Hand-over after my visit to a coastal survey team.

They map litter on beaches and want a camera quadcopter that one person can take to the shore, fly and bring home. Expect 50 a year.

**The camera is theirs**
- Five-band, 230 g, 5 V, 4 W. The body is 120 × 78 × 20 mm, with lenses reaching 20 mm below it.
- Each short side has two M3 threads at mid-height, 7 and 19 mm from the same long edge.
- It looks straight down and needs a clear view 35° to every side.
- Its 46 × 31 × 16 mm light sensor must see the sky.

**Flying**
- 22 minutes with the camera, on the 22.2 V packs that their chargers take. They plan on 440 W in hover.
- A further 0.5 kg carried with the camera at times. Thrust must then still be 1.7 times the weight, for gusts.
- At most 4.5 kg with camera and battery.
- Rotors turning, it stays inside a 1.3 m circle, the size of their landing mat.

**Carrying and landing**
- It travels in a case 700 × 400 × 300 mm inside, with propellers, aerials and battery on, and is made ready without tools.
- It takes a level landing at five times its weight, extra load included.
- Standing, it keeps camera and battery 40 mm off the ground.

**Beach use**
- Salt air and blown sand.
- The team changes a damaged arm themselves with hex keys, without opening the body.

**Radio**
- 868 MHz telemetry, 5.8 GHz live picture, 2.4 GHz hand control, and Wi-Fi to fetch pictures.
- The pilot's stop switch must stop all motors even if the flight computer hangs.

**Design reasoning**

## What the numbers ask for

I plan on 3.9 kg with camera and battery, which weighs 38.3 N. The extra 0.5 kg makes it 43.2 N. A landing at five times that is 216 N, or 54 N at each of four ground contacts. Full thrust at one arm's end is the main flight load.

## Propellers large enough for 22 minutes

Four 15 inch propellers (382 mm) need an ideal 224 W to hold 38.3 N. At about half overall efficiency that is 440 W. Twenty-two minutes then takes 161 Wh, 73% of a 22.2 V, 10 Ah pack. Ten-inch propellers would allow a smaller aircraft, but ideal power rises as diameter falls. They would need about 660 W and 242 Wh, more than the pack holds.

Each rotor is driven directly by a bought 4006 outrunner of 380 rpm/V, or 0.025 N·m/A. Its 12 A rating gives 0.30 N·m and its 17.5 A peak gives 0.44 N·m. Hover at 9.6 N takes about 93 W at 4,700 rpm, or 0.19 N·m. Full thrust is 21.5 N per rotor, at about 7,000 rpm.

## A wide aircraft in a 400 mm case

The front motors stand 562 mm apart, so fixed arms cannot enter the case even with the propellers off. Removable arms would fit, but would open four high-current plugs in blown sand on every outing. I fold the arms instead, and keep the plugs for repair.

All four arms swing rearward. The front pivots are 230 mm apart and the rear ones 146 mm, so a folded front motor mount passes about 13 mm outside the rear plates. With equal pivots it would run into them. The blades turn on their hubs and lie back along the arms. Folded, the aircraft measures about 633 × 345 × 262 mm.

## A fold joint without slack

Each tube is bonded over a milled root that lies between two plates. A bar above and a bar below each carry a 7.9 mm journal, which runs in the plate and bottoms in the root. The pivot screws can therefore be fully tightened without squeezing the plate.

A stainless pin springs up into an eye in the upper plate, 21 mm from the pivot. Pressed down 2.5 mm, it frees the arm. The rotor's peak torque puts only 21 N on it. Its clearances add up to 0.26 mm, which would be 2.7 mm at the motor, so a thumb screw below clamps the joint.

The arm is 25 × 1 mm aluminium tube. Full thrust gives 4.3 N·m at its root pin hole, about 11 MPa.

## Two spines and four plates

A compact centre with X arms would make me stack the 72 mm power board on the 85 mm computer. An H-frame lets them lie in line, in the 61 mm between two 25 mm spine tubes. Split clamps hold the spines between 2 mm plates set 30 mm apart.

Carbon laminate would be stiffer. It would also shield the radios and, in salt air, corrode the aluminium clamped against it. I take phenolic laminate, but the softer frame leaves a resonance problem to be solved. I estimate frame resonances between about 50 and 100 Hz, around the 78 Hz of hover, and the rotors cross some of them on run-up. The flight computer and its gyroscope therefore stand on gel mounts: 70 g on 1.4 N/mm rings at 23 Hz and passes about a tenth of the hover vibration.

## Legs that leave the camera's view open

Legs under the motors would put 54 N at 220 mm on each fold joint, 11.9 N·m against 4.7 in flight. Two skids under the body spare the joints. They are 12 × 1 mm tubes, 164 mm apart, and stand on their end caps. Landing bends them to about 70 MPa.

Each leg's 108 N acts 39 mm outside its spine. A 5 mm aluminium bridge carries this 4.2 N·m across at 51 MPa. A strip of the 2 mm belly plate of the same width, with the same holes, would see 316 MPa.

The camera hangs behind the battery on rubber buffers. Its nearest lens sees 45° sideways before a skid cap enters the view. The pack's middle lies 19 mm ahead of the rotor centre, which nearly balances the camera 117 mm behind it (23,750 against 26,910 g·mm).

The extra 0.5 kg, brackets included, is bolted half to each side of the camera's cradle, above the lenses and with its middle level with the camera's. All on one side, it would tilt the camera, so a load in one piece needs a bracket that reaches both sides. The cradle's cheeks run 16 mm below the camera's body and have two M3 holes each, with room for nuts inside. A landing puts 12 N on each cheek; 30 mm outside it, that bends the sheet to about 51 MPa across those two holes. The load is fitted with hex keys before the trip and travels in place.

A torn buffer could drop camera and load. Two loops of 1 mm stainless lock wire therefore tie the cradle to the belly plate, with 3 mm of slack to leave the buffers free. They are threaded before the camera goes in.

## Current, leads and the stop switch

The motors draw up to 70 A together. The pack gives 120 A and its anti-spark plug, the isolator, carries 90 A. A power board shares the current out and makes separate fused 5 V rails for flight and payload. Arm leads run inside the tubes, with nylon liners at the aluminium edges. Each speed controller sits in its motor mount, which is its heat sink.

A separate fail-safe processor reads the hand-control receiver and makes the motor pulses. It ends them on the stop switch, or when the computer falls silent.

## Making fifty a year

Nothing here repays a mould.
- **Plates:** routed from sheet.
- **Tubes:** sawn; spines and arms are then drilled in jigs.
- **Clamps, roots, fold bars, mounts and hubs:** milled 6061, for close fits at their bores and seats.
- **Leg fittings, end blocks and deck posts:** printed in PA12 powder, which allows slanted sockets and saddles.
- **Battery trays, camera cradle and receiver bracket:** laser-cut and bent 5052. The leg bridge and hub straps are laser-cut 6061 and stay flat.
- **Pins, bushes, liners and caps:** turned.

Aluminium outside is anodised, screws are stainless, and the power board, autopilot board and computer are varnished against salt.

## Assembly and service

Arms and legs are built first. The spines drop onto dowels in the lower clamps, then come boards, end blocks and upper plates, whose holes drop over the clamp screws. Deck and legs follow. The arms slide in from the sides, and the propellers go on last.

To change an arm, the team pulls its plug and removes the thumb screw, two pivot screws, both bars and the latch pin with its spring. The front plugs lie in windows in the plates, the rear ones in the tail wall.

## Check against the brief

- **22 minutes, 440 W:** to be tested; both rest on the efficiency estimate.
- **Camera fixing and supply:** met; the cradle's holes match the threads 7 and 19 mm from the camera's edge, and the payload rail's 2 A converter feeds 1.25 A, of which the camera takes 0.8 A.
- **22.2 V packs:** met, with six cells of 3.7 V.
- **Thrust with 0.5 kg extra:** 2.0 on the planned 21.5 N per rotor, which is to be tested. The load shifts the balance 13 mm aft, so the rear rotors carry 11.4 N each and keep a factor of 1.9.
- **4.5 kg:** met at an estimated 3.9 kg.
- **1.3 m circle:** met, 1.14 m.
- **Case:** met, 633 × 345 × 262 mm.
- **No tools to make ready:** met; latch buttons, thumb screws and battery plug all work by hand.
- **Landing:** to be tested. Tubes and bridge are well below the 276 MPa yield, but printed fittings, bonds and the camera's rubber buffers are unproven.
- **40 mm ground clearance:** met, 48 mm.
- **Camera view:** met, 45° at the worst lens. The light sensor lies on the upper deck, with nothing above it.
- **Arm change:** met; it takes only hex keys, and every body plate stays in place.
- **Radio links and stop switch:** radios and fail-safe processor fitted; range and stopping to be tested.
- **Salt and sand:** to be tested. The motors are open, and shielded bearings would let sand in, so they are bought with sealed ones, which drag a little more. The computer comes without a coating and is varnished like the other boards, its sockets masked.

Two weak spots stay open: stowed blades held only by pivot friction, with no interlock that makes the user lay them back first; and a main rail with no fuse, because one that opened in flight would drop the aircraft. A short in that rail could start a fire, so the battery plug must be pulled after every landing. The blades need a clip on each arm and an interlock with its latch. For the rail, a fuse that only a dead short can blow must be worked out, or the team asked whether they will fly without one. One need is still missed, a frame free of resonance in hover:
- **Frame resonances:** at hover speed they could crack the frame in the air. The first frame must be tap-tested with and without the extra 0.5 kg, and thicker, heavier plates fitted if one lies near 78 Hz, or near the 85 Hz at which the rear rotors lift their 11.4 N.

The plate thickness that keeps the frame clear of both speeds has still to be worked out, and the model below has only the 2 mm plates. The tap test must be passed before the aircraft is released.

design.py (build123d, millimetres) builds the pieces and their assembly, and ends with product, the parts list, where each made piece names the folder of its shop programs. Its other words: bodies: what moves as one, the first standing still; joins: how the copies of a body hold; joints: a tree, each at 0 in the pose drawn; stops: copies that meet at the end of a range; springs: their two ends; cables: drawn only; order: each copy with the way it comes from, and how far; show: about six seconds of the product at work; yearly: how many are made in a year; spec: the ratings, loads, sizes and flows of such a product; drives: what moves each axis; tools: tool points with their payload; balances: it walks, flies, swims or balances. Part 1 of 3:

FILE: design.py
"""A folding H-frame quadcopter that maps beach litter. The name plate end is the front (-y)."""
from math import cos, radians, sin, sqrt, tan

from build123d import *


# ---- screws
M3, M3_CLEAR = 3, 3.4
M25, M25_CLEAR = 2.5, 2.9
M4, M4_CLEAR = 4, 4.5
PIN_D, PIN_L = 3, 6  # dowels and spring pins that clock the tubes

# ---- plates and tubes
PLATE_T, PLATE_GAP = 2, 30
BELLY_Z = 102  # underside of the lower plates
FLOOR_Z = BELLY_Z + PLATE_T
AXIS_Z = FLOOR_Z + PLATE_GAP / 2  # spines and arm roots
ROOF_Z = FLOOR_Z + PLATE_GAP
TOP_Z = ROOF_Z + PLATE_T
TUBE_D, TUBE_WALL = 25, 1
NOSE_Y, TAIL_Y = -197, 220
# Outlines are the right half, as (x, y, corner radius).
FRONT_OUTLINE = [(50, NOSE_Y, 6), (148, -123, 8), (84, -48, 8), (62, -38, 8), (20, -38, 3), (17, -58, 5)]
FRONT_WINDOW = [(46, -83, 3), (46, -182, 3), (90, -143, 3)]
WING_HOLE, WING_HOLE_D = (97, -149), 3
ROOF_SLOT, ROOF_SLOT_L, STRAP_SLOT_W = (33, -106), 28, 4
REAR_OUTLINE = [(64, 119, 3), (64, 135, 2), (76, 137, 5), (96, 182, 25), (91, 212, 10), (60, TAIL_Y, 20)]
BELLY_OUTLINE = [(34, -30, 5), (66, -5, 3), (66, 103, 60), *REAR_OUTLINE[3:]]
DECK_OUTLINE = [(20, 82, 25), (44, 61, 7), (57, 74, 7), (46, 90, 12), (46, 110, 20), (53, 132, 5)]
DECK_Z = 146
STRAP_W, STRAP_T, STRAP_IN = 20, 1.2, 14  # the last from each end of the pack
FEED_GROMMET, TAIL_GROMMET, TAIL_GROMMET_Y = (12, 8, 16), (20, 15, 25), 170  # hole, bore, flange
ACCESS_D = 6.5  # over the screws that the rear plate covers

# ---- spines and their split clamps
SPINE_X = 43
CLAMP_Y = (-54, 134)
CLAMP_W, CLAMP_L, CLAMP_SPLIT, CLAMP_R = 38, 26, 1, 3
CLAMP_PITCH = (30, 18)
WAIST_W, WAIST_DEEP, WAIST_R = 10, 4, 3.5  # between the screws
CLAMP_RELIEF, DOWEL_HOLE = 7, PIN_D + 0.1  # unthreaded depth in a lower half; the spine's holes for its dowels
SPINE_L = CLAMP_Y[1] - CLAMP_Y[0] + CLAMP_L
POST_Y, POST_D = 73, 16
SLEEVE_D, SLEEVE_WALL, SLEEVE_HOLE = 6, 1, 6.4  # keeps the deck screw from crushing the spine
SLEEVE_L = DECK_Z - FLOOR_Z - 0.3  # short, so that the saddles nip the tube

# ---- end blocks and name plate
BLOCK_W, BLOCK_L, BLOCK_WALL = 100, 20, 2.5
BLOCK_SCREW_X = 43
NOSE_SCREW, NOSE_PILOT = (17, -189), 2.3
BLOCK_ROOM, NOSE_ROOM_H = 74, 18.5
SMA_X = 31
SMA_D, SMA_JACK, SMA_GRIP, SMA_NUT, SMA_HOLE = 6.35, 11, 5, 8, 6.8  # IEC 61169-15: 1/4-36 jack, coupling nut 8 across flats
TAIL_PLUG_X, TAIL_WINDOW, TAIL_WINDOW_AT = 11, (16, 14), (27, 18)  # the rear arms' sockets, and the windows that pass their plugs
NAME_H, NAME_T = 33, 1

# ---- arm folds
FRONT_PIVOT, FRONT_HEADING, FRONT_FOLD = (115, -111), -41, 131
REAR_PIVOT, REAR_HEADING, REAR_FOLD = (73, 176), 21, 69
ARM_L, DIHEDRAL = 220, 2  # pivot to rotor axis; rise of the arm
PIVOT_D, PIVOT_PLAY = 8, 0.1
JOURNAL_LEAD, SPIGOT_LEAD, SEAT_LEAD, SOCKET_LEAD = 0.3, 0.5, 0.4, 0.5  # lead-in chamfers
LOCK_R, STOP_D, SLOT_W = 21, 6, 6.2
END_PLAY = 0.05  # at each face of a plate, between root and bar
JOURNAL_DEEP = 2.5  # the journal bottoms in the root, so that the pivot screw does not squeeze the plate
JOURNAL_L = PLATE_T + 2 * END_PLAY + JOURNAL_DEEP
RECESS_DEEP, BOSS_L = 1.5, PLATE_T + 1.1  # the stop enters the root without bottoming, so that the thumb screw does
BAR_W, BAR_H, BAR_NOSE, BAR_TAIL = 12, 6, 8, -27
BAR_BORE, BAR_FLOOR = 6, 2.5  # under the pivot screw's head; the lower bar is this thick all over
BAR_POCKET, BAR_POCKET_X, BAR_DISH, BAR_SUNK = (10, 7, 2.2), -9.5, 10, 1.5
BUTTON_PROUD, STOP_BORE = 1.5, 4.3
# The latch pin's body springs up into the round end of the top plate's slot; pressed down, its neck runs in the slot
LATCH_BORE, LATCH_DEEP, LATCH_TRAVEL, LATCH_DRAIN = 10, 8, 2.5, 2
LATCH_D, LATCH_EYE, LATCH_LEAD = LATCH_BORE - 0.08, LATCH_BORE + 0.1, 0.3
LATCH_L, LATCH_NECK = LATCH_DEEP - LATCH_TRAVEL + PLATE_T + 2 * END_PLAY, BAR_H + BUTTON_PROUD
SPRING_D, SPRING_WIRE, SPRING_COILS, SPRING_FREE, SPRING_BORE, SPRING_DEEP = 6, 0.5, 4, 13, 6.5, 6  # 3.7 N latched, 5.8 N pressed
SPRING_L = SPRING_DEEP + LATCH_TRAVEL
# The root block lies between the plates
ROOT_W, ROOT_TAIL, ROOT_FLARE, ROOT_FACE, ROOT_HEAD_W = 18, -27.5, 4, 12, 26
ROOT_H = PLATE_GAP - 2 * END_PLAY
SPIGOT_D, SPIGOT_L, SPIGOT_BORE = TUBE_D - 2 * TUBE_WALL - 0.3, 28, 19
WAY_D = 12  # cable ways
LINER_D, LINER_BORE, LINER_RIM, LINER_SHORT, LINER_LONG = WAY_D - 0.1, 10, (14, 1), 2.5, 18
ROOT_INDEX = 22  # pin that clocks the tube

# ---- motor mount, measured from the rotor axis along the arm
BOX_IN, BOX_OUT, BOX_W, BOX_TOP, BOX_BOTTOM, BOX_R = -37, 35, 40, 7, -8, 3
BOX_WALL, BOX_FLOOR, BOX_SCREW_DEEP = 3, 1.5, 9
BOX_SCREWS = [(x, y) for x in (-32, 30.5) for y in (-15.5, 15.5)]
PANEL_L, PANEL_H, PANEL_DEEP, PANEL_R = 60, 9, 1.2, 1.6
RING_D, RING_L, NECK_END, RAIL_H = 31, 7, -70, 12
SLIT_W, SLIT_END, LUG_Y, LUG_SPOT = 1.6, -46, 16.5, 5
WINDOW_H, WINDOW_R = 20, 3.5
TUBE_END, TUBE_SEAT = -39, TUBE_D + 0.1
DRAIN_D, DRAIN_X = 3, (-30, 28)
TUBE_L = ARM_L + TUBE_END - ROOT_FACE
MOTOR_PCD, MOTOR_RELIEF = 25, 9  # base pattern of the 4006 motor: 4 x M3 on 25
PHASE_SLOT_X, VENT_X = -25, 21

# ---- motor, 4006 outrunner
MOTOR_D, MOTOR_H, MOTOR_BASE_D, MOTOR_SEAT_D, SHAFT_D = 44.5, 21, 31, 18, 4
STATOR_D, STATOR_Z, STATOR_H, STEM_D, SLOTS, POLES = 38.6, 7.5, 6, 13, 18, 24
BEARING_D, BEARING_W, BEARING_Z = 9, 4, (2, 12.5)  # 684
PROP_PITCH = 12  # propeller seat: 4 mm pilot, 2 x M3 at 12

# ---- folding propeller
HUB_ARM, HUB_END_D, HUB_MID_D, HUB_T = 24, 10, 18, 4
HUB_STRAP_T, HUB_STRAP_MID = 2, 11
HUB_NOTCH = 6.4  # lets the hub screws out past the strap
BLADE_EYE, BLADE_ROOT_T, BLADE_BORE, PTFE_T, WAVE_GAP = 13, 4.2, 5.2, 1, 0.6
BUSH_D, BUSH_BORE, BUSH_L, BUSH_CHAMFER = BLADE_BORE - 0.2, 3.1, PTFE_T + BLADE_ROOT_T + WAVE_GAP, 0.15
# Blade stations: distance from the pivot, leading edge, trailing edge, pitch angle, thickness.
BLADE = [(7, 3.5, -3.5, 0, 2.4), (13, 5.5, -6.5, 7, 2.7), (18, 7.5, -14, 14, 2.9), (23, 9, -22.5, 17, 3), (29, 9.5, -24.5, 17, 3),
         (60, 9, -20.5, 15, 2.7), (110, 7.6, -14.3, 11.5, 2.2), (163, 6.3, -8.2, 8, 1.6), (167, 5.3, -7, 7.5, 1.5)]
BLADE_EDGE = 0.4  # land at the trailing edge
BLADE_STOWED, BLADE_AHEAD, BLADE_BACK = 90, 142, 118  # folded for transport; where it meets the hub

# ---- landing gear
LEG_Y, LEG_ANGLE, LEG_D, LEG_WALL, LEG_L = 12, 15, 12, 1, 79
LEG_SEAT = LEG_D + 0.4  # printed, with room for the epoxy
CAP_D, CAP_L, CAP_CHAMFER = 17, 12, 1.5
SKID_X, SKID_Z, SKID_L = 82, CAP_D / 2, 252
CAP_BORE, CAP_DEEP, CAP_LEAD = LEG_D + 0.2, 10, 0.3
TEE_D, TEE_L, TEE_H, LEG_FOOT = 17, 36, 26, 8
TEE_CLEAR = 1.2  # above the ground: the skids spring until the load is ten times the weight
BRACKET_W, BRACKET_H, BRACKET_CHEEK, SADDLE_H = 29, 26, 4, 6
LEG_SCREW_X, LEG_SCREW_PITCH = 61, 20
BELLY_EDGE = BELLY_OUTLINE[1][0]
BRIDGE_T, BRIDGE_WINDOW, FLANGE_T, SADDLE_W = 5, (66, 9), 8, 33  # the bridge carries the legs' spreading moment across
RIVET_HOLE, RIVET_HEAD, RIVET_HEAD_T, RIVET_L, RIVET_THREAD = 6, 9, 1, 10, 4.5  # M4 rivet nuts in the spines

# ---- battery, boards and payload
BATTERY, BATTERY_Y, PAD = (70, 168, 46), -19, (60, 20, 5)
STRAP_Y = [BATTERY_Y + j * (BATTERY[1] / 2 - STRAP_IN) for j in (-1, 1)]
# A tray at each end of the pack, measured from that end
TRAY_W, TRAY_L, TRAY_TONGUE, TRAY_SCREW = BATTERY[0] - 1, 26, (28, 36), (8, 31)
LIP_X, LIP_H, LIP_RELIEF, LIP_PAD = 23, 18, 3, (11, 12, 1.5)
DAMPER_D, DAMPER_H, DAMPER_THREAD = 8, 10, 4
GEL_D, GEL_END, GEL_H, GEL_STUD = 10, 7, 13, 6  # four at 0.35 N/mm under 70 g ring at 23 Hz; the rotors hover at 78 Hz
XT30 = (13.5, 18, 5.5)  # the arms' plugs, with two signal pins
BOARD_T, BOARD_R, POWER_HOLE, PI_HOLE = 1.6, 3, 3.2, 2.7
PI, PI_Y, PI_HOLES = (56, 85), 5.5, (49, 58)  # Raspberry Pi outline and hole pattern; PI_Y is the middle of the holes
PI_PROUD = 1.5  # its side sockets overhang the edge
PI_X = -PI_PROUD / 2  # leaves the same room to sway toward either spine
PILOT, PILOT_RISE, SOCKET_TALL = (56, 65), 12, 8.5  # the 40-pin header enters its socket by 5
POWER, POWER_Y, POWER_HOLES, POWER_RISE = (46, 72), 99, (38, 64), 8
# Where the leads meet the boards, from each board's middle
FEED_PADS, FEED_HOLE, ARM_HOLE = {"plus": (-8.5, -28), "minus": (8.5, -28)}, 4.4, 2.15
FRONT_PADS, REAR_PADS = {"plus": (15.5, -4), "minus": (10.5, -4)}, {"plus": (11, 31), "minus": (6, 31)}
POWER_SOCKETS = {"autopilot": (18, 8), "camera": (18, 20), "video": (-18, 20)}
PILOT_SOCKETS = {"telemetry": (23, -20.4), "trigger": (23, -12.1), "control": (23, -4.3), "satellite": (23, 6.6), "power": (23, 19.3)}
MOTOR_SOCKET, MOTOR_PAIRS = (8, -28), ("front left", "rear left", "rear right", "front right")  # one latching socket for all four
CAMERA, CAMERA_Y, CAMERA_Z = (120, 78, 20), 117, 68
CAMERA_DAMPERS = (28, 60)
CRADLE_T, CRADLE_R, CHEEK_W, CHEEK_H, CHEEK_SCREWS = 1.5, 1.5, 26, 40, (-32, -20)
LOAD_Z = 34  # holes for the extra load, below the cradle's top and clear of the camera's body
TETHER_X, TETHER_D, TETHER_SLACK = 53, 1, 3
MAST_X, MAST_Y, MAST_W, MAST_H, MAST_SLOPE = -22, 163, 36, 21, 60
MAST_FOOT, MAST_SHELF, MAST_SCREW = 22, 24, (12, 16)
WIFI_Y, WIFI_Z, AERIAL_X, AERIAL_L = -179, 11, 45, 170

BOTTOM = (Align.CENTER, Align.CENTER, Align.MIN)
HANGING = (Align.CENTER, Align.CENTER, Align.MAX)
SIDES = (1, -1)
RISE = Rot(0, -DIHEDRAL, 0)
FLIP = Rot(180, 0, 0)


def grid(across, along, x=0, y=0):
    """The four corners of a hole pattern."""
    return [(x + i * across / 2, y + j * along / 2) for i in SIDES for j in SIDES]


def both(points):
    """Points of the right half with their mirror images."""
    return [(side * x, *rest) for side in SIDES for x, *rest in points]


def rounded(corners):
    """A polygon from (x, y, corner radius)."""
    with BuildSketch() as shape:
        Polygon(*[c[:2] for c in corners], align=None)
        for x, y, r in corners:
            if r:
                fillet(shape.vertices().sort_by_distance((x, y, 0))[0], r)
    face = shape.sketch.face()
    return face if face.normal_at().Z > 0 else -face


def whole(half):
    """A plate's outline from its right half."""
    return rounded(half + [(-x, y, r) for x, y, r in reversed(half)])


def lozenge(middle, end, arm):
    """A bar that tapers from a round middle to two round ends."""
    lean = (middle - end) / 2 / arm
    up = sqrt(1 - lean ** 2)
    with BuildSketch() as bar:
        Circle(middle / 2)
        with PolarLocations(0, 2):
            Polygon((middle / 2 * lean, -middle / 2 * up), (arm + end / 2 * lean, -end / 2 * up),
                    (arm + end / 2 * lean, end / 2 * up), (middle / 2 * lean, middle / 2 * up), align=None)
        with PolarLocations(arm, 2):
            Circle(end / 2)
    return bar.sketch


def fold_cuts(pivot, heading, fold, eye=0):
    """Pivot holes and slots of a pair of arms; an upper plate has an eye for the latch at each slot's open end."""
    with BuildSketch() as cuts:
        with Locations(pivot):
            Circle(PIVOT_D / 2)
        with BuildLine(mode=Mode.PRIVATE) as track:
            CenterArc(pivot, LOCK_R, heading + 180, fold)
        SlotArc(track.wire(), SLOT_W)
        if eye:
            with Locations(track.wire() @ 0):
                Circle(eye / 2)
        mirror(about=Plane.YZ)
    return cuts.sketch


def strap_slots(y, x=BATTERY[0] / 2 + 1, length=STRAP_W + 5):
    with BuildSketch() as slots:
        with Locations(*both([(x, y)])):
            SlotOverall(length, STRAP_SLOT_W, rotation=90)
    return slots.sketch


CLAMP_HOLES = [both(grid(*CLAMP_PITCH, SPINE_X, y)) for y in CLAMP_Y]
BLOCK_Y = (NOSE_Y + BLOCK_L / 2, TAIL_Y - BLOCK_L / 2)
BLOCK_HOLES = [both([(BLOCK_SCREW_X, y)]) for y in BLOCK_Y]
POST_HOLES = both([(SPINE_X, POST_Y)])
DECK_HOLES = both([(SPINE_X - CLAMP_PITCH[0] / 2, CLAMP_Y[1] - CLAMP_PITCH[1] / 2)])  # on two of the clamp screws
LEG_HOLES = both([(LEG_SCREW_X, LEG_Y + j * LEG_SCREW_PITCH / 2) for j in SIDES])
SPINE_NUTS = [(SPINE_X * side, y) for side in SIDES for _, y in LEG_HOLES[:2]]
TRAY_HOLES = [both([(TRAY_SCREW[0], BATTERY_Y + j * (BATTERY[1] / 2 - TRAY_SCREW[1]))]) for j in (-1, 1)]
PI_POSTS = grid(*PI_HOLES, PI_X, PI_Y)
POWER_POSTS = grid(*POWER_HOLES, y=POWER_Y)
FEED_WAYS = [(x, POWER_Y + y) for x, y in FEED_PADS.values()]
CAMERA_POSTS = grid(*CAMERA_DAMPERS, y=CAMERA_Y)
TETHER_WAYS = both([(TETHER_X, y) for y in CHEEK_SCREWS])  # from the camera's middle
MAST_HOLES = [(MAST_X + i * MAST_SCREW[0], MAST_Y + MAST_SCREW[1]) for i in SIDES]


# ======== plates
def front_wings(eye=0):
    with BuildPart() as plate:
        extrude(whole(FRONT_OUTLINE), PLATE_T)
        for side in SIDES:
            extrude(rounded([(side * x, y, r) for x, y, r in FRONT_WINDOW]), PLATE_T, mode=Mode.SUBTRACT)
        extrude(fold_cuts(FRONT_PIVOT, FRONT_HEADING, FRONT_FOLD, eye), PLATE_T, dir=(0, 0, 1), mode=Mode.SUBTRACT)
        with Locations(*CLAMP_HOLES[0], *BLOCK_HOLES[0]):
            Hole(M3_CLEAR / 2)
        with Locations(*both([WING_HOLE])):
            Hole(WING_HOLE_D / 2)
    return plate.part


def make_front_top_plate():
    with BuildPart() as plate:
        add(front_wings(LATCH_EYE))
        extrude(strap_slots(ROOF_SLOT[1], ROOF_SLOT[0], ROOF_SLOT_L), PLATE_T, dir=(0, 0, 1), mode=Mode.SUBTRACT)
        with Locations(*both([NOSE_SCREW])):
            Hole(M3_CLEAR / 2)
    return plate.part


def make_front_plate():
    """The lower one, which also passes the battery strap and the aerial jacks."""
    with BuildPart() as plate:
        add(front_wings())
        extrude(strap_slots(STRAP_Y[0]), PLATE_T, dir=(0, 0, 1), mode=Mode.SUBTRACT)
        with Locations(*both([(SMA_X, BLOCK_Y[0])])):
            Hole(SMA_HOLE / 2)
        with Locations(*TRAY_HOLES[0]):
            Hole(M3_CLEAR / 2)
    return plate.part


def make_rear_plate():
    with BuildPart() as plate:
        extrude(whole(REAR_OUTLINE), PLATE_T)
        extrude(fold_cuts(REAR_PIVOT, REAR_HEADING, REAR_FOLD, LATCH_EYE), PLATE_T, dir=(0, 0, 1), mode=Mode.SUBTRACT)
        with Locations(*CLAMP_HOLES[1], *BLOCK_HOLES[1], *MAST_HOLES):
            Hole(M3_CLEAR / 2)
        with Locations(*[(x, y) for x, y in POWER_POSTS if y > POWER_Y]):
            Hole(ACCESS_D / 2)
    return plate.part


def make_belly_plate():
    with BuildPart() as plate:
        extrude(whole(BELLY_OUTLINE), PLATE_T)
        for cuts in (fold_cuts(REAR_PIVOT, REAR_HEADING, REAR_FOLD), strap_slots(STRAP_Y[1])):
            extrude(cuts, PLATE_T, dir=(0, 0, 1), mode=Mode.SUBTRACT)
        with Locations(*FEED_WAYS):
            Hole(FEED_GROMMET[0] / 2)
        with Locations((0, TAIL_GROMMET_Y)):
            Hole(TAIL_GROMMET[0] / 2)
        with Locations(*CLAMP_HOLES[1], *BLOCK_HOLES[1], *POST_HOLES, *LEG_HOLES, *POWER_POSTS, *CAMERA_POSTS, *TRAY_HOLES[1],
                       *[(x, CAMERA_Y + y) for x, y in TETHER_WAYS]):
            Hole(M3_CLEAR / 2)
        with Locations(*SPINE_NUTS):
            Hole(M4_CLEAR / 2)
        with Locations(*PI_POSTS):
            Hole(M25_CLEAR / 2)
    return plate.part


def make_deck():
    with BuildPart() as deck:
        extrude(whole(DECK_OUTLINE), PLATE_T)
        with Locations(*POST_HOLES, *DECK_HOLES):
            Hole(M3_CLEAR / 2)
    return deck.part


def make_motor_plate():
    with BuildPart() as plate:
        with BuildSketch():
            with Locations(((BOX_IN + BOX_OUT + 0.2) / 2, 0)):  # 0.2 clear of the ring
                RectangleRounded(BOX_OUT - BOX_IN - 0.2, BOX_W, BOX_R)
            with Locations((PHASE_SLOT_X, 0)):
                SlotOverall(14, 8, rotation=90, mode=Mode.SUBTRACT)
            with Locations((VENT_X, 0)):
                SlotOverall(10, 6, mode=Mode.SUBTRACT)
        extrude(amount=PLATE_T)
        Hole(MOTOR_RELIEF / 2)
        with PolarLocations(MOTOR_PCD / 2, 4, 45):
            Hole(M3_CLEAR / 2)
        with Locations(*BOX_SCREWS):
            Hole(M25_CLEAR / 2)
    return plate.part


# ======== tubes, along x from their inner end
def tube(d, wall, length):
    with BuildPart() as stock:
        with BuildSketch(Plane.YZ):
            Circle(d / 2)
            Circle(d / 2 - wall, mode=Mode.SUBTRACT)
        extrude(amount=length)
    return stock.part


SPINE_START = CLAMP_Y[0] - CLAMP_L / 2
LUG_X = NECK_END + RING_L / 2  # the first ring's lugs and index pin
TUBE_HOLES = (ROOT_INDEX - ROOT_FACE, ARM_L + LUG_X - ROOT_FACE)
UNDER_SPINE = [*[(y - SPINE_START, DOWEL_HOLE) for y in CLAMP_Y], *[(y - SPINE_START, RIVET_HOLE) for _, y in SPINE_NUTS[:2]]]


def make_spine():
    with BuildPart() as spine:
        add(tube(TUBE_D, TUBE_WALL, SPINE_L))
        with Locations((POST_Y - SPINE_START, 0)):
            Hole(SLEEVE_HOLE / 2)
        for x, d in UNDER_SPINE:
            with Locations((x, 0)):
                Cylinder(d / 2, TUBE_D, align=HANGING, mode=Mode.SUBTRACT)
    return spine.part


def make_post_sleeve():
    return tube(SLEEVE_D, SLEEVE_WALL, SLEEVE_L)


def make_arm_tube():
    with BuildPart() as arm:
        add(tube(TUBE_D, TUBE_WALL, TUBE_L))
        with Locations(*[(x, 0) for x in TUBE_HOLES]):  # index holes underneath
            Cylinder(PIN_D / 2, TUBE_D, align=HANGING, mode=Mode.SUBTRACT)
    return arm.part


def make_leg():
    return tube(LEG_D, LEG_WALL, LEG_L)


def make_skid():
    return tube(LEG_D, LEG_WALL, SKID_L)


# ======== milled frame pieces
def clamp_half(hole):
    """About the tube's axis (y), and below it."""
    with BuildPart() as clamp:
        with BuildSketch(Plane.XY.offset(-PLATE_GAP / 2)):
            RectangleRounded(CLAMP_W, CLAMP_L, CLAMP_R)
        extrude(amount=(PLATE_GAP - CLAMP_SPLIT) / 2)
        Cylinder(TUBE_D / 2, 2 * CLAMP_L, rotation=(90, 0, 0), mode=Mode.SUBTRACT)
        with BuildSketch(Plane.XY.offset(-CLAMP_SPLIT / 2)):  # waist between the screws
            with Locations(*both([(CLAMP_W / 2 + WAIST_DEEP, 0)])):
                RectangleRounded(4 * WAIST_DEEP, WAIST_W, WAIST_R)
        extrude(amount=-PLATE_GAP, mode=Mode.SUBTRACT)
        with Locations(*grid(*CLAMP_PITCH)):
            Hole(hole / 2)
    return clamp.part


def make_spine_clamp():
    """The lower half. Its screws fix it to the plate and stand on as studs, which guide the cap and the roof; a dowel locates the spine."""
    with BuildPart() as clamp:
        add(clamp_half(M3))
        with Locations(*[(x, y, -PLATE_GAP / 2) for x, y in grid(*CLAMP_PITCH)]):
            Cylinder(M3_CLEAR / 2, CLAMP_RELIEF, align=BOTTOM, mode=Mode.SUBTRACT)
        Hole(PIN_D / 2)
    return clamp.part


def make_clamp_cap():
    return clamp_half(M3_CLEAR)


LATCH_DRAIN_Z = ROOT_H / 2 - LATCH_DEEP + 0.6 * LATCH_DRAIN
ROOT_PLAN = [(ROOT_TAIL, -ROOT_W / 2, 2), (ROOT_FLARE - 4, -ROOT_W / 2, 8), (ROOT_FLARE + 2, -ROOT_HEAD_W / 2, 3), (ROOT_FACE + 4, -ROOT_HEAD_W / 2, 0)]


def make_arm_root():
    """About its pivot. The spigot rises by the dihedral and is bonded in the tube; the leads pass through."""
    arm_axis = Plane(RISE * Plane.YZ.location)
    with BuildPart() as root:
        extrude(rounded(ROOT_PLAN + [(x, -y, r) for x, y, r in reversed(ROOT_PLAN)]), ROOT_H / 2, both=True)
        split(bisect_by=arm_axis.offset(ROOT_FACE), keep=Keep.BOTTOM)
        with Locations(arm_axis.offset(ROOT_FACE)):
            Cylinder(SPIGOT_D / 2, SPIGOT_L, align=BOTTOM)
        chamfer(root.faces().sort_by(Axis.X)[-1].edges(), SPIGOT_LEAD)
        with Locations(arm_axis.offset(ROOT_FACE)):
            Cylinder(SPIGOT_BORE / 2, SPIGOT_L + 1, align=BOTTOM, mode=Mode.SUBTRACT)
            Hole(WAY_D / 2)
        with Locations((-LOCK_R / 2, 0)):  # side way for the rear arms' leads
            Cylinder(WAY_D / 2, ROOT_HEAD_W, rotation=(90, 0, 0), mode=Mode.SUBTRACT)
        Hole(M3 / 2)
        with Locations(*[(0, 0, j * ROOT_H / 2) for j in SIDES]):  # seats for the journals
            Cylinder(PIVOT_D / 2, 2 * JOURNAL_DEEP, mode=Mode.SUBTRACT)
        with Locations((-LOCK_R, 0, -ROOT_H / 2)):  # stop and thumb screw
            Cylinder(SLOT_W / 2, RECESS_DEEP, align=BOTTOM, mode=Mode.SUBTRACT)
            Cylinder(M4 / 2, ROOT_H / 2, align=BOTTOM, mode=Mode.SUBTRACT)
        with Locations((-LOCK_R, 0, ROOT_H / 2)):
            Hole(LATCH_BORE / 2, LATCH_DEEP)
        with Locations((-LOCK_R, 0, LATCH_DRAIN_Z)):
            Cylinder(LATCH_DRAIN / 2, ROOT_W, rotation=(90, 0, 0), mode=Mode.SUBTRACT)
        with Locations(RISE * Pos(ROOT_INDEX, 0, 0)):
            Cylinder(PIN_D / 2, TUBE_D, align=HANGING, mode=Mode.SUBTRACT)
    return root.part


def liner(length):
    """Guards the leads where they pass an aluminium edge; its rim lies on z = 0."""
    with BuildPart() as part:
        Cylinder(LINER_RIM[0] / 2, LINER_RIM[1], align=BOTTOM)
        Cylinder(LINER_D / 2, length, align=HANGING)
        Hole(LINER_BORE / 2)
    return part.part


def make_cable_liner():
    return liner(LINER_SHORT)


def make_long_liner():
    return liner(LINER_LONG)


BAR_PLAN = [(BAR_TAIL, -BAR_W / 2, 5), (BAR_NOSE, -BAR_W / 2, 2), (BAR_NOSE, BAR_W / 2, 2), (BAR_TAIL, BAR_W / 2, 5)]


def fold_bar(height):
    """Lies on a plate. Its journal runs in the pivot hole, and is screwed down into the root."""
    with BuildPart() as bar:
        extrude(rounded(BAR_PLAN), height)
        Cylinder((PIVOT_D - PIVOT_PLAY) / 2, JOURNAL_L, align=HANGING)
        chamfer(bar.edges().group_by(Axis.Z)[0], JOURNAL_LEAD)
        Hole(M3_CLEAR / 2)
    return bar.part


def bar_pocket():
    with BuildSketch() as pocket:
        with Locations((BAR_POCKET_X, 0)):
            RectangleRounded(*BAR_POCKET)
    return pocket.sketch


def make_lock_bar():
    """The upper bar, which keeps the latch pin in and guides its button."""
    with BuildPart() as bar:
        add(fold_bar(BAR_H))
        with Locations((0, 0, BAR_H)):
            Hole(BAR_BORE / 2, BAR_H - BAR_FLOOR)
        extrude(Pos(0, 0, BAR_H) * bar_pocket(), -BAR_SUNK, mode=Mode.SUBTRACT)
        with Locations((-LOCK_R, 0, BAR_H)):
            CounterBoreHole(SLOT_W / 2, BAR_DISH / 2, BAR_SUNK)
    return bar.part


def make_clamp_bar():
    """The lower bar. Its stop runs in the slot; the thumb screw springs its tail onto the plate, which takes out the latch's play."""
    with BuildPart() as bar:
        add(fold_bar(BAR_FLOOR))
        with Locations((-LOCK_R, 0)):
            Cylinder(STOP_D / 2, BOSS_L, align=HANGING)
        chamfer(bar.edges().filter_by_position(Axis.Z, -BOSS_L - 0.01, -BOSS_L + 0.01).filter_by(GeomType.CIRCLE), JOURNAL_LEAD)
        with Locations((-LOCK_R, 0)):
            Hole(STOP_BORE / 2)
    return bar.part


def make_latch_pin():
    """About its shoulder."""
    with BuildPart() as pin:
        Cylinder(LATCH_D / 2, LATCH_L, align=HANGING)
        chamfer(pin.edges().filter_by(GeomType.CIRCLE), LATCH_LEAD)
        Cylinder(STOP_D / 2, LATCH_NECK, align=BOTTOM)
        chamfer(pin.edges().sort_by(Axis.Z)[-1], LATCH_LEAD)
        with Locations((0, 0, -LATCH_L)):
            Cylinder(SPRING_BORE / 2, SPRING_DEEP, align=BOTTOM, mode=Mode.SUBTRACT)
    return pin.part


def make_latch_spring():
    return ring(SPRING_D - 2 * SPRING_WIRE, SPRING_D, SPRING_L)


def neck_section():
    """The clamp end of the mount, seen along the arm: a ring with two lugs."""
    with BuildSketch() as section:
        Circle(RING_D / 2)
        Rectangle(BOX_W, RAIL_H)
        fillet(section.vertices().filter_by(lambda v: abs(v.X) < RING_D / 2), 3.2)
    return section.sketch


def box_room():
    """The speed controller's pocket, with a boss left in each corner."""
    with BuildSketch() as room:
        with Locations(((BOX_IN + BOX_OUT) / 2, 0)):
            Rectangle(BOX_OUT - BOX_IN - 2 * BOX_WALL, BOX_W - 2 * BOX_WALL - 14)
            Rectangle(BOX_OUT - BOX_IN - 2 * BOX_WALL - 12, BOX_W - 2 * BOX_WALL)
        fillet(room.vertices(), 2.8)
    return room.sketch


NECK_GAP = (NECK_END + RING_L, BOX_IN - RING_L)  # between the rings


def neck_windows():
    """Above and below the tube, seen from the side."""
    with BuildSketch() as windows:
        with Locations(*[(sum(NECK_GAP) / 2, j * (RAIL_H + WINDOW_H) / 2) for j in SIDES]):
            RectangleRounded(NECK_GAP[1] - NECK_GAP[0], WINDOW_H, WINDOW_R)
    return Plane.XZ * windows.sketch


def side_panel():
    with BuildSketch() as panel:
        with Locations(((BOX_IN + BOX_OUT) / 2, (BOX_TOP + BOX_BOTTOM) / 2)):
            RectangleRounded(PANEL_L, PANEL_H, PANEL_R)
    return Plane.XZ * panel.sketch


def make_motor_mount():
    """About the point where the rotor axis crosses the arm's."""
    with BuildPart() as mount:
        extrude(Plane.YZ.offset(NECK_END) * neck_section(), BOX_IN - NECK_END)
        extrude(neck_windows(), BOX_W, both=True, mode=Mode.SUBTRACT)
        with Locations(*[((NECK_GAP[0] + BOX_IN) / 2, j * (RING_D / 2 + 5)) for j in SIDES]):  # the lugs stay on the first ring only
            Box(BOX_IN - NECK_GAP[0], 10, RING_D, mode=Mode.SUBTRACT)
        plan = [(BOX_IN, -BOX_W / 2, 0), (BOX_OUT, -BOX_W / 2, BOX_R), (BOX_OUT, BOX_W / 2, BOX_R), (BOX_IN, BOX_W / 2, 0)]
        extrude(Pos(0, 0, BOX_BOTTOM) * rounded(plan), BOX_TOP - BOX_BOTTOM)
        extrude(Pos(0, 0, BOX_BOTTOM + BOX_FLOOR) * box_room(), BOX_TOP - BOX_BOTTOM, mode=Mode.SUBTRACT)
        for side in SIDES:
            extrude(Pos(0, side * BOX_W / 2) * side_panel(), PANEL_DEEP, both=True, mode=Mode.SUBTRACT)
        with Locations(Plane.YZ.offset(NECK_END)):
            Cylinder(TUBE_SEAT / 2, TUBE_END - NECK_END, align=BOTTOM, mode=Mode.SUBTRACT)
            Cone(TUBE_SEAT / 2 + SEAT_LEAD, TUBE_SEAT / 2, SEAT_LEAD, align=BOTTOM, mode=Mode.SUBTRACT)
            Cylinder(WAY_D / 2, BOX_IN - NECK_END + BOX_WALL + 1, align=BOTTOM, mode=Mode.SUBTRACT)
        with BuildSketch(Plane.XZ):  # the slit that lets the first ring close
            with Locations((NECK_END, 0)):
                SlotOverall(2 * (SLIT_END - NECK_END), SLIT_W)
        extrude(amount=BOX_W, both=True, mode=Mode.SUBTRACT)
        with Locations((LUG_X, LUG_Y), (LUG_X, -LUG_Y)):
            Cylinder(M25 / 2, RING_D, align=BOTTOM, mode=Mode.SUBTRACT)
            Cylinder(M25_CLEAR / 2, RING_D, align=HANGING, mode=Mode.SUBTRACT)
        with Locations(*[(LUG_X, j * LUG_Y, -RAIL_H / 2) for j in SIDES]):  # spot faces for the screw heads
            Cylinder(LUG_SPOT / 2, RING_D, align=HANGING, mode=Mode.SUBTRACT)
        with Locations((LUG_X, 0)):
            Cylinder(PIN_D / 2, RING_D, align=HANGING, mode=Mode.SUBTRACT)
        with Locations(*[(x, 0) for x in DRAIN_X]):
            Cylinder(DRAIN_D / 2, RING_D, align=HANGING, mode=Mode.SUBTRACT)
        with Locations(*[(x, y, BOX_TOP) for x, y in BOX_SCREWS]):
            Hole(M25 / 2, BOX_SCREW_DEEP)
    return mount.part


# ======== propeller
def make_hub_base():
    with BuildPart() as hub:
        extrude(lozenge(HUB_MID_D, HUB_END_D, HUB_ARM), HUB_T)
        Hole(SHAFT_D / 2)
        with PolarLocations(PROP_PITCH / 2, 2, 90):
            Hole(M3_CLEAR / 2)
        with PolarLocations(HUB_ARM, 2):
            Hole(M3 / 2)
    return hub.part


def make_hub_strap():
    with BuildPart() as strap:
        extrude(lozenge(HUB_STRAP_MID, HUB_END_D, HUB_ARM), HUB_STRAP_T)
        with PolarLocations(HUB_ARM, 2):
            Hole(M3_CLEAR / 2)
        with PolarLocations(PROP_PITCH / 2, 2, 90):
            Hole(HUB_NOTCH / 2)
    return strap.part


def make_blade_bush():
    with BuildPart() as bush:
        Cylinder(BUSH_D / 2, BUSH_L, align=BOTTOM)
        chamfer(bush.edges().filter_by(GeomType.CIRCLE), BUSH_CHAMFER)
        Hole(BUSH_BORE / 2)
    return bush.part


def aerofoil(x, lead, trail, pitch, thick, hand):
    """One station of a blade: round nose, cambered back, nearly flat face."""
    place = lambda s, h: (x, hand * (lead - s * (lead - trail) - h * sin(radians(pitch))),
                          (lead - s * (lead - trail)) * tan(radians(pitch)) + h * cos(radians(pitch)))
    body, land = thick - BLADE_EDGE, BLADE_EDGE / 2
    shape = [(1, 0), (0.8, 0.42), (0.55, 0.82), (0.3, 1), (0.14, 0.82), (0.04, 0.42)]
    back = [place(s, land + 0.8 * body * h) for s, h in shape]
    face = [place(s, -land - 0.2 * body * h) for s, h in reversed(shape)]
    steps = [-sqrt(s) for s, _ in shape] + [0] + [sqrt(s) for s, _ in reversed(shape)]
    skin = Edge.make_spline([Vector(p) for p in (*back, place(0, 0), *face)], parameters=steps)
    return Face(Wire([skin, Edge.make_line(face[-1], back[0])]))


def blade(hand):
    """About its pivot, along x. hand 1 turns anticlockwise from above."""
    stations = [aerofoil(*station, hand) for station in BLADE]
    with BuildPart() as part:
        loft(stations, ruled=True)
        with BuildSketch():  # the root, which runs out on the blade as a tongue
            Circle(BLADE_EYE / 2)
            with Locations((20, 0)):
                Circle(2)
            make_hull()
        extrude(amount=BLADE_ROOT_T / 2, both=True, taper=2)
        Hole(BLADE_BORE / 2)
    return part.part


def make_left_blade():
    return blade(1)


def make_right_blade():
    return blade(-1)


# ======== landing gear, drawn for the right side about the skid's axis
LEG_AXIS = Plane(Rot(0, -LEG_ANGLE, 0) * Plane.XY.location)


def make_skid_tee():
    with BuildPart() as tee:
        with Locations((0, 0, (TEE_D - CAP_D) / 2 + TEE_CLEAR)):  # set high, so that only the caps touch the ground
            Cylinder(TEE_D / 2, TEE_L, rotation=(90, 0, 0))
        with Locations(LEG_AXIS.offset(2)):
            Cylinder(TEE_D / 2 - 0.4, TEE_H - 2, align=BOTTOM)
        Cylinder(LEG_SEAT / 2, TEE_L, rotation=(90, 0, 0), mode=Mode.SUBTRACT)
        with Locations(LEG_AXIS.offset(LEG_FOOT)):
            Cylinder(LEG_SEAT / 2, TEE_H, align=BOTTOM, mode=Mode.SUBTRACT)
        with Locations(LEG_AXIS.offset(TEE_H)):
            Cone(LEG_SEAT / 2, LEG_SEAT / 2 + SOCKET_LEAD, SOCKET_LEAD, align=HANGING, mode=Mode.SUBTRACT)
        with Locations(Plane.XZ.offset(TEE_L / 2), (-Plane.XZ).offset(TEE_L / 2)):
            Cone(LEG_SEAT / 2, LEG_SEAT / 2 + SOCKET_LEAD, SOCKET_LEAD, align=HANGING, mode=Mode.SUBTRACT)
    return tee.part


def make_skid_cap():
    with BuildPart() as cap:
        Cylinder(CAP_D / 2, CAP_L, align=BOTTOM)
        chamfer(cap.edges().sort_by(Axis.Z)[0], CAP_CHAMFER)
        with Locations((0, 0, CAP_L)):
            Hole(CAP_BORE / 2, CAP_DEEP)
            Cone(CAP_BORE / 2, CAP_BORE / 2 + CAP_LEAD, CAP_LEAD, align=HANGING, mode=Mode.SUBTRACT)
    return cap.part


def leg_screw_holes(x):
    """Places and sizes of a leg's four screw holes, in a piece whose origin lies at x."""
    for at, d in ((LEG_SCREW_X, M3_CLEAR), (SPINE_X, M4_CLEAR)):
        yield [(at - x, j * LEG_SCREW_PITCH / 2) for j in SIDES], d


def make_leg_bracket():
    """About the belly's lower edge. It lies under the bridge; two screws pass its flange into the spine."""
    leg = Plane(Pos(SKID_X - BELLY_EDGE, 0, SKID_Z - BELLY_Z) * LEG_AXIS.location)
    screw, flange, cheek = SPINE_X - BELLY_EDGE, -BRIDGE_T - FLANGE_T, PLATE_T + SADDLE_H
    side = [(screw - 5.5, -BRIDGE_T, 0), (screw - 5.5, flange, 0.8), (screw + 6, flange, 1), (screw + 8, -BRACKET_H, 3), (BRACKET_CHEEK + 1, -BRACKET_H, 2),
            (BRACKET_CHEEK, cheek, 2), (0.2, cheek, 0), (0.2, -BRIDGE_T, 0)]
    with BuildPart() as bracket:
        extrude(Plane.XZ * rounded(side), BRACKET_W / 2, both=True)
        with Locations(leg.offset(LEG_FOOT + LEG_L)):
            Cylinder(LEG_SEAT / 2, 2 * BRACKET_H, align=HANGING, mode=Mode.SUBTRACT)
        for places, d in leg_screw_holes(BELLY_EDGE):
            with Locations(*places):
                Hole(d / 2)
    return bracket.part


def make_leg_saddle():
    """About the spine's axis: it passes the landing load from the belly into the spine, whose rivet nuts locate it."""
    with BuildPart() as saddle:
        with BuildSketch(Plane.XY.offset(-PLATE_GAP / 2)):
            with Locations((-9, 0)):
                RectangleRounded(BELLY_EDGE - SPINE_X + 9, SADDLE_W, 2, align=(Align.MIN, Align.CENTER))
        extrude(amount=SADDLE_H)
        Cylinder(TUBE_D / 2, 2 * SADDLE_W, rotation=(90, 0, 0), mode=Mode.SUBTRACT)
        for places, d in leg_screw_holes(SPINE_X):
            with Locations(*places):
                Hole(d / 2)
        with Locations(*[(0, j * LEG_SCREW_PITCH / 2) for j in SIDES]):
            Hole(RIVET_HEAD / 2 + 0.2, TUBE_D / 2 + RIVET_HEAD_T)
    return saddle.part


def bridge_outline():
    with BuildSketch() as outline:
        RectangleRounded(2 * BELLY_EDGE, BRACKET_W, 2)
        SlotOverall(*BRIDGE_WINDOW, mode=Mode.SUBTRACT)
    return outline.sketch


def make_leg_bridge():
    """Joins both leg brackets under the belly, so that the plate takes none of their moment."""
    with BuildPart() as bridge:
        extrude(bridge_outline(), BRIDGE_T)
        for places, d in leg_screw_holes(0):
            with Locations(*both(places)):
                Hole(d / 2)
    return bridge.part


# ======== printed, cut and bent body pieces
def end_block(room):
    """Closes the plates at nose or tail; its room, of that height, opens toward +y."""
    with BuildPart() as block:
        with BuildSketch():
            RectangleRounded(BLOCK_W, BLOCK_L, 1.5)
        extrude(amount=PLATE_GAP)
        with BuildSketch(Plane.XZ.offset(BLOCK_L / 2 - BLOCK_WALL)):
            with Locations((0, BLOCK_WALL + room / 2)):
                RectangleRounded(BLOCK_ROOM, room, 0.8)
        extrude(amount=-BLOCK_L, mode=Mode.SUBTRACT)
        with Locations(*both([(BLOCK_SCREW_X, 0)])):
            Hole(M3_CLEAR / 2)
    return block.part


def make_end_block():
    """The nose. The telemetry radio slides in from astern, with its jacks in two slots."""
    with BuildPart() as block:
        add(end_block(NOSE_ROOM_H))
        with BuildSketch():
            with Locations(*both([(SMA_X, BLOCK_L / 2)])):
                SlotCenterToCenter(BLOCK_L, SMA_HOLE, rotation=90)
        extrude(amount=BLOCK_WALL, mode=Mode.SUBTRACT)
        with Locations(*both([(NOSE_SCREW[0], NOSE_SCREW[1] - BLOCK_Y[0], PLATE_GAP)])):
            Hole(NOSE_PILOT / 2, PLATE_GAP / 2)
    return block.part


def make_tail_block():
    """Carries the rear arms' sockets in its wall, so that their plugs are pulled from outside."""
    with BuildPart() as block:
        add(end_block(PLATE_GAP - 2 * BLOCK_WALL))
        with BuildSketch(Plane.XZ):
            with Locations(*both([(TAIL_PLUG_X, BLOCK_WALL)])):
                Rectangle(XT30[0] + 0.5, XT30[2] + 0.5, align=(Align.CENTER, Align.MIN))
            with Locations(*both([TAIL_WINDOW_AT])):
                RectangleRounded(*TAIL_WINDOW, 3)
        extrude(amount=BLOCK_L, mode=Mode.SUBTRACT)
    return block.part


def post(height):
    """A round post that rides on a spine, about the spine's axis (y)."""
    with BuildPart() as part:
        with Locations((0, 0, 9)):
            Cylinder(POST_D / 2, height - 9, align=BOTTOM)
        Cylinder(TUBE_D / 2, 2 * POST_D, rotation=(90, 0, 0), mode=Mode.SUBTRACT)
        Hole(SLEEVE_HOLE / 2)
    return part.part


def make_deck_post():
    return post(DECK_Z - AXIS_Z)


def make_post_seat():
    return post(PLATE_GAP / 2)


def make_name_plate():
    with BuildPart() as plate:
        with BuildSketch():
            RectangleRounded(BLOCK_W, NAME_H, 1)
        extrude(amount=NAME_T)
    return plate.part


def soft_pad(size):
    with BuildPart() as pad:
        with BuildSketch():
            RectangleRounded(*size[:2], 3)
        extrude(amount=size[2])
    return pad.part


def make_battery_pad():
    return soft_pad(PAD)


def make_lip_pad():  # keeps the tray's lip off the pouch
    return soft_pad(LIP_PAD)


def tray_web(end, corner=0):
    """The tray's flat, with its two lips run on to end."""
    return whole([(TRAY_TONGUE[0] / 2, -TRAY_TONGUE[1], 4), (TRAY_TONGUE[0] / 2, -TRAY_L, 2), (TRAY_W / 2, -TRAY_L, 3), (TRAY_W / 2, end, corner),
                  (LIP_X, end, corner), (LIP_X, -LIP_RELIEF, 1)])


LIP_BEND = LIP_PAD[2] - CRADLE_R  # where the lips begin to bend


def make_battery_tray():
    """Hangs from z = 0, about the pack's end: it carries a pad, and its lips stop the pack."""
    outer = CRADLE_R + CRADLE_T
    with BuildPart() as tray:
        with BuildSketch(*[Plane.YZ.offset(x) for x in (LIP_X, -TRAY_W / 2)]):
            with Locations((LIP_BEND, -outer)):
                Circle(outer)
                Circle(CRADLE_R, mode=Mode.SUBTRACT)
                Rectangle(outer, outer, align=Align.MIN, mode=Mode.INTERSECT)
            with Locations((LIP_PAD[2], -LIP_H)):
                Rectangle(CRADLE_T, LIP_H - outer, align=Align.MIN)
        extrude(amount=TRAY_W / 2 - LIP_X)
        fillet(tray.edges().filter_by(Axis.Y).group_by(Axis.Z)[0], 3)
        extrude(tray_web(LIP_BEND), -CRADLE_T)
        with Locations(*both([(TRAY_SCREW[0], -TRAY_SCREW[1])])):
            Hole(M3_CLEAR / 2)
    return tray.part


CRADLE_IN = CAMERA[0] / 2
CHEEK_Z = BELLY_Z - DAMPER_H - CAMERA_Z - CAMERA[2] / 2  # side screws below the cradle's top
CRADLE_WEB = [(CRADLE_IN - CRADLE_R, -CAMERA[1] / 2, 0), (CRADLE_IN - CRADLE_R, CHEEK_W - CAMERA[1] / 2, 0),
              (CRADLE_IN - 10, CHEEK_W - CAMERA[1] / 2, 6), (CAMERA_DAMPERS[0] / 2 + 5, CAMERA_DAMPERS[1] / 2 + 7, 6)]


def make_camera_cradle():
    """Hangs from z = 0: a web for the dampers and two cheeks for the camera, with holes for the extra load below it."""
    outer = CRADLE_IN + CRADLE_T
    with BuildPart() as cradle:
        with BuildSketch(Plane.XZ.offset(CAMERA[1] / 2)):
            RectangleRounded(2 * outer, 4 * CHEEK_H, CRADLE_R + CRADLE_T, align=(Align.CENTER, Align.MAX))
            with Locations((0, -CRADLE_T)):
                RectangleRounded(2 * CRADLE_IN, 6 * CHEEK_H, CRADLE_R, align=(Align.CENTER, Align.MAX), mode=Mode.SUBTRACT)
            Rectangle(4 * outer, 2 * CHEEK_H, mode=Mode.INTERSECT)
        extrude(amount=-CHEEK_W)
        fillet(cradle.edges().filter_by(Axis.X).group_by(Axis.Z)[0], 3)
        extrude(whole(CRADLE_WEB), -CRADLE_T)
        with Locations(*grid(*CAMERA_DAMPERS), *TETHER_WAYS):
            Hole(M3_CLEAR / 2)
        with Locations(Plane.YZ), Locations(*[(y, -z) for z in (CHEEK_Z, LOAD_Z) for y in CHEEK_SCREWS]):
            Hole(M3_CLEAR / 2)
    return cradle.part


def make_tether():
    """A slack loop through cradle and belly plate, about the underside of the cradle's web. The wire is drawn square."""
    height = CRADLE_T + DAMPER_H + PLATE_T + TETHER_SLACK
    with BuildPart() as tether:
        for grow, mode in ((TETHER_D, Mode.ADD), (0, Mode.SUBTRACT)):
            y, low, high = (CHEEK_SCREWS[1] - CHEEK_SCREWS[0] - TETHER_D) / 2 + grow, -grow, height + grow
            loop = rounded([(-y, low, 1 + grow), (y, low, 1 + grow), (y, high, TETHER_SLACK + grow), (-y, high, TETHER_SLACK + grow)])
            extrude(Plane.YZ * loop, TETHER_D / 2, both=True, mode=mode)
    return tether.part


MAST_LEAN = (MAST_H - CRADLE_T) / tan(radians(MAST_SLOPE))
MAST_LINE = [(MAST_FOOT, CRADLE_T / 2), (0, CRADLE_T / 2), (-MAST_LEAN, MAST_H - CRADLE_T / 2), (MAST_SHELF - MAST_LEAN, MAST_H - CRADLE_T / 2)]


def make_receiver_bracket():
    """A C of sheet that lifts the satellite receiver clear of the deck."""
    with BuildPart() as bracket:
        with BuildSketch(Plane.YZ):
            with BuildLine():
                FilletPolyline(*MAST_LINE, radius=CRADLE_R + CRADLE_T / 2)
            trace(line_width=CRADLE_T)
        extrude(amount=MAST_W / 2, both=True)
        with Locations(*[(i * MAST_SCREW[0], MAST_SCREW[1], CRADLE_T) for i in SIDES]):
            Hole(M3_CLEAR / 2, CRADLE_T)
    return bracket.part


def board(size, holes, hole):
    with BuildPart() as part:
        with BuildSketch():
            RectangleRounded(*size, BOARD_R)
        extrude(amount=BOARD_T)
        with Locations(*grid(*holes)):
            Hole(hole / 2)
    return part.part


def make_power_board():
    with BuildPart() as part:
        add(board(POWER, POWER_HOLES, POWER_HOLE))
        with Locations(*FEED_PADS.values()):
            Hole(FEED_HOLE / 2)
        with Locations(*both([*FRONT_PADS.values(), *REAR_PADS.values()])):
            Hole(ARM_HOLE / 2)
    return part.part


def make_autopilot_board():
    return board(PILOT, PI_HOLES, PI_HOLE)


# ======== bought: the motor, shown with its inside
def make_motor_base():
    with BuildPart() as base:
        Cylinder(MOTOR_BASE_D / 2, 4.5, align=BOTTOM)
        Cylinder(STEM_D / 2, BEARING_Z[1] + BEARING_W, align=BOTTOM)
        with PolarLocations(MOTOR_BASE_D / 2 - 1, 4), Locations((0, 0, 1.5)):  # air and lead ways
            Cylinder(5, 3, align=BOTTOM, mode=Mode.SUBTRACT)
        Hole(BEARING_D / 2 - 0.6)
        Cylinder(BEARING_D / 2, BEARING_Z[0] + BEARING_W, align=BOTTOM, mode=Mode.SUBTRACT)
        with Locations((0, 0, BEARING_Z[1])):
            Cylinder(BEARING_D / 2, BEARING_W, align=BOTTOM, mode=Mode.SUBTRACT)
        with PolarLocations(MOTOR_PCD / 2, 4, 45):
            Hole(M3 / 2)
    return base.part


def stator_iron():
    with BuildSketch() as iron:
        Circle(STATOR_D / 2)
        Circle(STATOR_D / 2 - 0.9, mode=Mode.SUBTRACT)
        with PolarLocations(STATOR_D / 2, SLOTS, 180 / SLOTS):
            Rectangle(3, 1.4, mode=Mode.SUBTRACT)
        with PolarLocations(STATOR_D / 2 - 5.5, SLOTS):
            Rectangle(10, 1.6)
        Circle(10)
        Circle(STEM_D / 2, mode=Mode.SUBTRACT)
    return iron.sketch


def make_motor_stator():
    with BuildPart() as stator:
        extrude(Pos(0, 0, STATOR_Z) * stator_iron(), STATOR_H)
    return stator.part


def make_motor_windings():
    with BuildPart() as coils:
        with BuildSketch(*[Plane(Rot(0, 0, k * 360 / SLOTS) * Plane.YZ.offset(11.3).location) for k in range(SLOTS)]):
            with Locations((0, STATOR_Z + STATOR_H / 2)):
                SlotOverall(STATOR_H + 4.6, 3.8, rotation=90)
                Rectangle(1.6, STATOR_H, mode=Mode.SUBTRACT)
        extrude(amount=6.9)
        with BuildSketch(Plane.XY.offset(STATOR_Z - 1.5)):  # the wires that link the coils
            Circle(12)
            Circle(10.5, mode=Mode.SUBTRACT)
        extrude(amount=1)
    return coils.part

def make_motor_bell():
    rim, inner = MOTOR_D / 2, MOTOR_D / 2 - 1.2
    with BuildPart() as bell:
        with BuildSketch(Plane.XZ):
            Polygon((0, 0.3), (SHAFT_D / 2, 0.3), (SHAFT_D / 2, 17), (9, 17), (18.5, 16.1), (inner, 15), (inner, 6.5), (rim, 6.5),
                    (rim, 15.2), (rim - 0.8, 16.1), (18.5, 17.2), (MOTOR_SEAT_D / 2, 18.6), (MOTOR_SEAT_D / 2, MOTOR_H), (SHAFT_D / 2 - 0.01, MOTOR_H),
                    (SHAFT_D / 2 - 0.01, MOTOR_H + 2.7), (SHAFT_D / 2 - 0.3, MOTOR_H + 3), (0, MOTOR_H + 3), align=None)
        revolve()
        with BuildSketch(Plane.XY.offset(14.6)) as windows:
            Circle(inner - 0.2)
            Circle(MOTOR_SEAT_D / 2 + 0.6, mode=Mode.SUBTRACT)
            with PolarLocations(rim / 2, 5, 90):
                Rectangle(rim, 3.2, mode=Mode.SUBTRACT)
            fillet(windows.vertices(), 2.5)
        extrude(amount=5, mode=Mode.SUBTRACT)
        with PolarLocations(PROP_PITCH / 2, 2, 90):
            Hole(M3 / 2)
        with BuildSketch(Plane.XY.offset(BEARING_Z[0] - 0.6)):  # groove for the clip
            Circle(SHAFT_D)
            Circle(1.6, mode=Mode.SUBTRACT)
        extrude(amount=0.6, mode=Mode.SUBTRACT)
    return bell.part


def make_motor_magnets():
    with BuildPart() as magnets:
        with BuildSketch(Plane.XY.offset(STATOR_Z - 0.5)):
            Circle(MOTOR_D / 2 - 1.2)
            Circle(STATOR_D / 2 + 0.25, mode=Mode.SUBTRACT)
            with PolarLocations(STATOR_D / 2 + 0.4, POLES):
                Rectangle(2, 0.9, mode=Mode.SUBTRACT)
        extrude(amount=STATOR_H + 1)
    return magnets.part


def make_motor_bearing():
    with BuildPart() as bearing:
        Cylinder(BEARING_D / 2, BEARING_W, align=BOTTOM)
        Hole(SHAFT_D / 2 + 0.02)
        with BuildSketch(Plane.XY, Plane.XY.offset(BEARING_W)):  # the seals lie low
            Circle(BEARING_D / 2 - 0.7)
            Circle(SHAFT_D / 2 + 0.8, mode=Mode.SUBTRACT)
        extrude(amount=0.3, both=True, mode=Mode.SUBTRACT)
    return bearing.part


def make_motor_clip():
    with BuildPart() as clip:
        with BuildSketch():
            Circle(3.5)
            Circle(1.6, mode=Mode.SUBTRACT)
            Rectangle(4, 2.7, align=(Align.MIN, Align.CENTER), mode=Mode.SUBTRACT)
        extrude(amount=0.6)
    return clip.part


# ======== bought: electrics. Each stands on z = 0.
def case(size, corner, edge):
    with BuildPart() as part:
        with BuildSketch():
            RectangleRounded(*size[:2], corner)
        extrude(amount=size[2])
        fillet(part.edges().group_by(Axis.Z)[-1], edge)
    return part.part


def make_speed_controller():
    with BuildPart() as esc:
        add(case((44, 24, 1.5), 2, 0.3))  # heat spreader
        with Locations((0, 0, 1.5)), GridLocations(9, 11, 3, 2):  # six transistors
            Box(6, 5, 1, align=BOTTOM)
        with Locations((0, 0, 2.5)):
            Box(44, 24, BOARD_T, align=BOTTOM)
        with Locations((0, 0, 2.5 + BOARD_T)):
            Box(7, 7, 1, align=BOTTOM)  # processor
            with Locations((-15, 0)):
                Box(7, 14, 3.5, align=BOTTOM)  # sockets
            with Locations((17, 0, 3)):
                Cylinder(3.15, 16, rotation=(90, 0, 0))  # capacitor
    return esc.part


def make_battery():
    with BuildPart() as pack:
        Box(*BATTERY, align=BOTTOM)
        fillet(pack.edges(), 3)
    return pack.part


def make_battery_strap():
    """Round the pack and over the plate, about the pack's underside."""
    height = BATTERY[2] + PAD[2] + CRADLE_T + PLATE_T
    with BuildPart() as strap:
        for grow, mode in ((STRAP_T, Mode.ADD), (0, Mode.SUBTRACT)):
            x, low, high = BATTERY[0] / 2 + grow, -grow, height + grow
            loop = rounded([(-x, low, 3 + grow), (x, low, 3 + grow), (x, high, 0.5 + grow), (-x, high, 0.5 + grow)])
            extrude(Plane.XZ * loop, STRAP_W / 2, both=True, mode=mode)
    return strap.part


def plug_pair(width, length, height):
    """A mated XT plug and socket along y; the bevelled side is its key, and plus lies on the square side."""
    w, key = width / 2, height / 3
    section = [(-w, 0, 0.5), (w - key, 0, 0), (w, key, 0), (w, height - key, 0), (w - key, height, 0), (-w, height, 0.5)]
    with BuildPart() as pair:
        extrude(Plane.XZ * rounded(section), length / 2, both=True)
    return pair.part


def make_battery_plug():  # XT90
    return plug_pair(21, 34, 10.5)


def make_arm_plug():
    return plug_pair(*XT30)


ALARM, XH_PLUG, XH_DEEP = (24, 38, 10), (17.5, 8, 4), 5


def make_cell_alarm():
    """Sounds when any one cell runs low; the pack's balance plug goes into its +y end."""
    with BuildPart() as alarm:
        add(case(ALARM, 2, 1))
        with Locations((0, ALARM[1] / 2, ALARM[2] / 2)):
            Box(XH_PLUG[0], 2 * XH_DEEP, XH_PLUG[2], mode=Mode.SUBTRACT)
    return alarm.part


def make_balance_plug():
    """JST XH with seven poles, about the middle of its nose."""
    with BuildPart() as plug:
        Box(XH_PLUG[0] + 0.03, *XH_PLUG[1:], align=(Align.CENTER, Align.MIN, Align.CENTER))
        with Locations((0, XH_PLUG[1])):  # rim for the finger nails
            Box(XH_PLUG[0] + 2, 1, XH_PLUG[2] + 1.6, align=(Align.CENTER, Align.MAX, Align.CENTER))
    return plug.part


PI_SHIFT, PORT_PITCH = (PI[1] - PILOT[1]) / 2, 18


def make_computer():
    """About the middle of its holes."""
    with BuildPart() as pi:
        with BuildSketch():
            with Locations((0, PI_SHIFT)):
                RectangleRounded(*PI, BOARD_R)
        extrude(amount=BOARD_T)
        with Locations(*grid(*PI_HOLES)):
            Hole(PI_HOLE / 2)
        with Locations((0, 0, BOARD_T)):
            Box(14, 14, 5, align=BOTTOM)  # processor with its sink
            with Locations((-PI_HOLES[0] / 2, 0)):
                Box(5, 50.8, 2.5, align=BOTTOM)  # 40-pin header; its pins are drawn only as far as the socket's mouth
                with GridLocations(2.54, 2.54, 2, 20):
                    Box(0.64, 0.64, PILOT_RISE - SOCKET_TALL - 0.1, align=BOTTOM)
            for y, width in ((-21.3, 9), (-6.7, 6.5), (6.7, 6.5)):  # supply and two video sockets, all unused
                with Locations((PI[0] / 2 + PI_PROUD, y)):
                    Box(7.5, width, 3.2, align=(Align.MAX, Align.CENTER, Align.MIN))
    return pi.part


def make_computer_ports():
    with BuildPart() as ports:
        Box(51, 17, 1.5, align=BOTTOM)
        with GridLocations(PORT_PITCH, 1, 3, 1):
            Box(15, 17, 15.5, align=BOTTOM)
            with Locations((0, -8.5, 5), (0, -8.5, 12)):
                Box(12.5, 6, 5, mode=Mode.SUBTRACT)
    return ports.part


def make_camera():
    """Five-band mapping camera that looks down; about the underside of its body."""
    with BuildPart() as camera:
        with BuildSketch():
            RectangleRounded(*CAMERA[:2], 3)
        extrude(amount=CAMERA[2])
        with BuildSketch():
            with Locations((0, 2)):
                RectangleRounded(96, 46, 4)
        extrude(amount=-18)
        with Locations((0, 2, -18), *[(x, y, -18) for x, y in grid(60, 22, y=2)]):  # lenses
            Cylinder(7, 2, align=HANGING)
            Cylinder(5, 6, mode=Mode.SUBTRACT)
        for side in SIDES:
            with Locations(*[(side * CRADLE_IN, y, CAMERA[2] / 2) for y in CHEEK_SCREWS]):
                Cylinder(M3 / 2, 12, rotation=(0, 90, 0), mode=Mode.SUBTRACT)
    return camera.part


def make_light_sensor():
    with BuildPart() as sensor:
        add(case((46, 31, 16), 4, 2))
        with Locations((0, 0, 16)):
            Box(22, 22, 2, mode=Mode.SUBTRACT)
    return sensor.part


def make_diffuser():
    return case((22, 22, 1.5), 1, 0.4)


def make_satellite_receiver():
    with BuildPart() as receiver:
        add(case((38, 38, 8.5), 4, 2.5))
        with BuildSketch(Plane.XY.offset(3)):  # seam of the lid
            Rectangle(40, 40)
            RectangleRounded(37.2, 37.2, 3.6, mode=Mode.SUBTRACT)
        extrude(amount=0.5, mode=Mode.SUBTRACT)
    return receiver.part


def make_video_radio():
    return case((38, 38, 13), 6, 4)
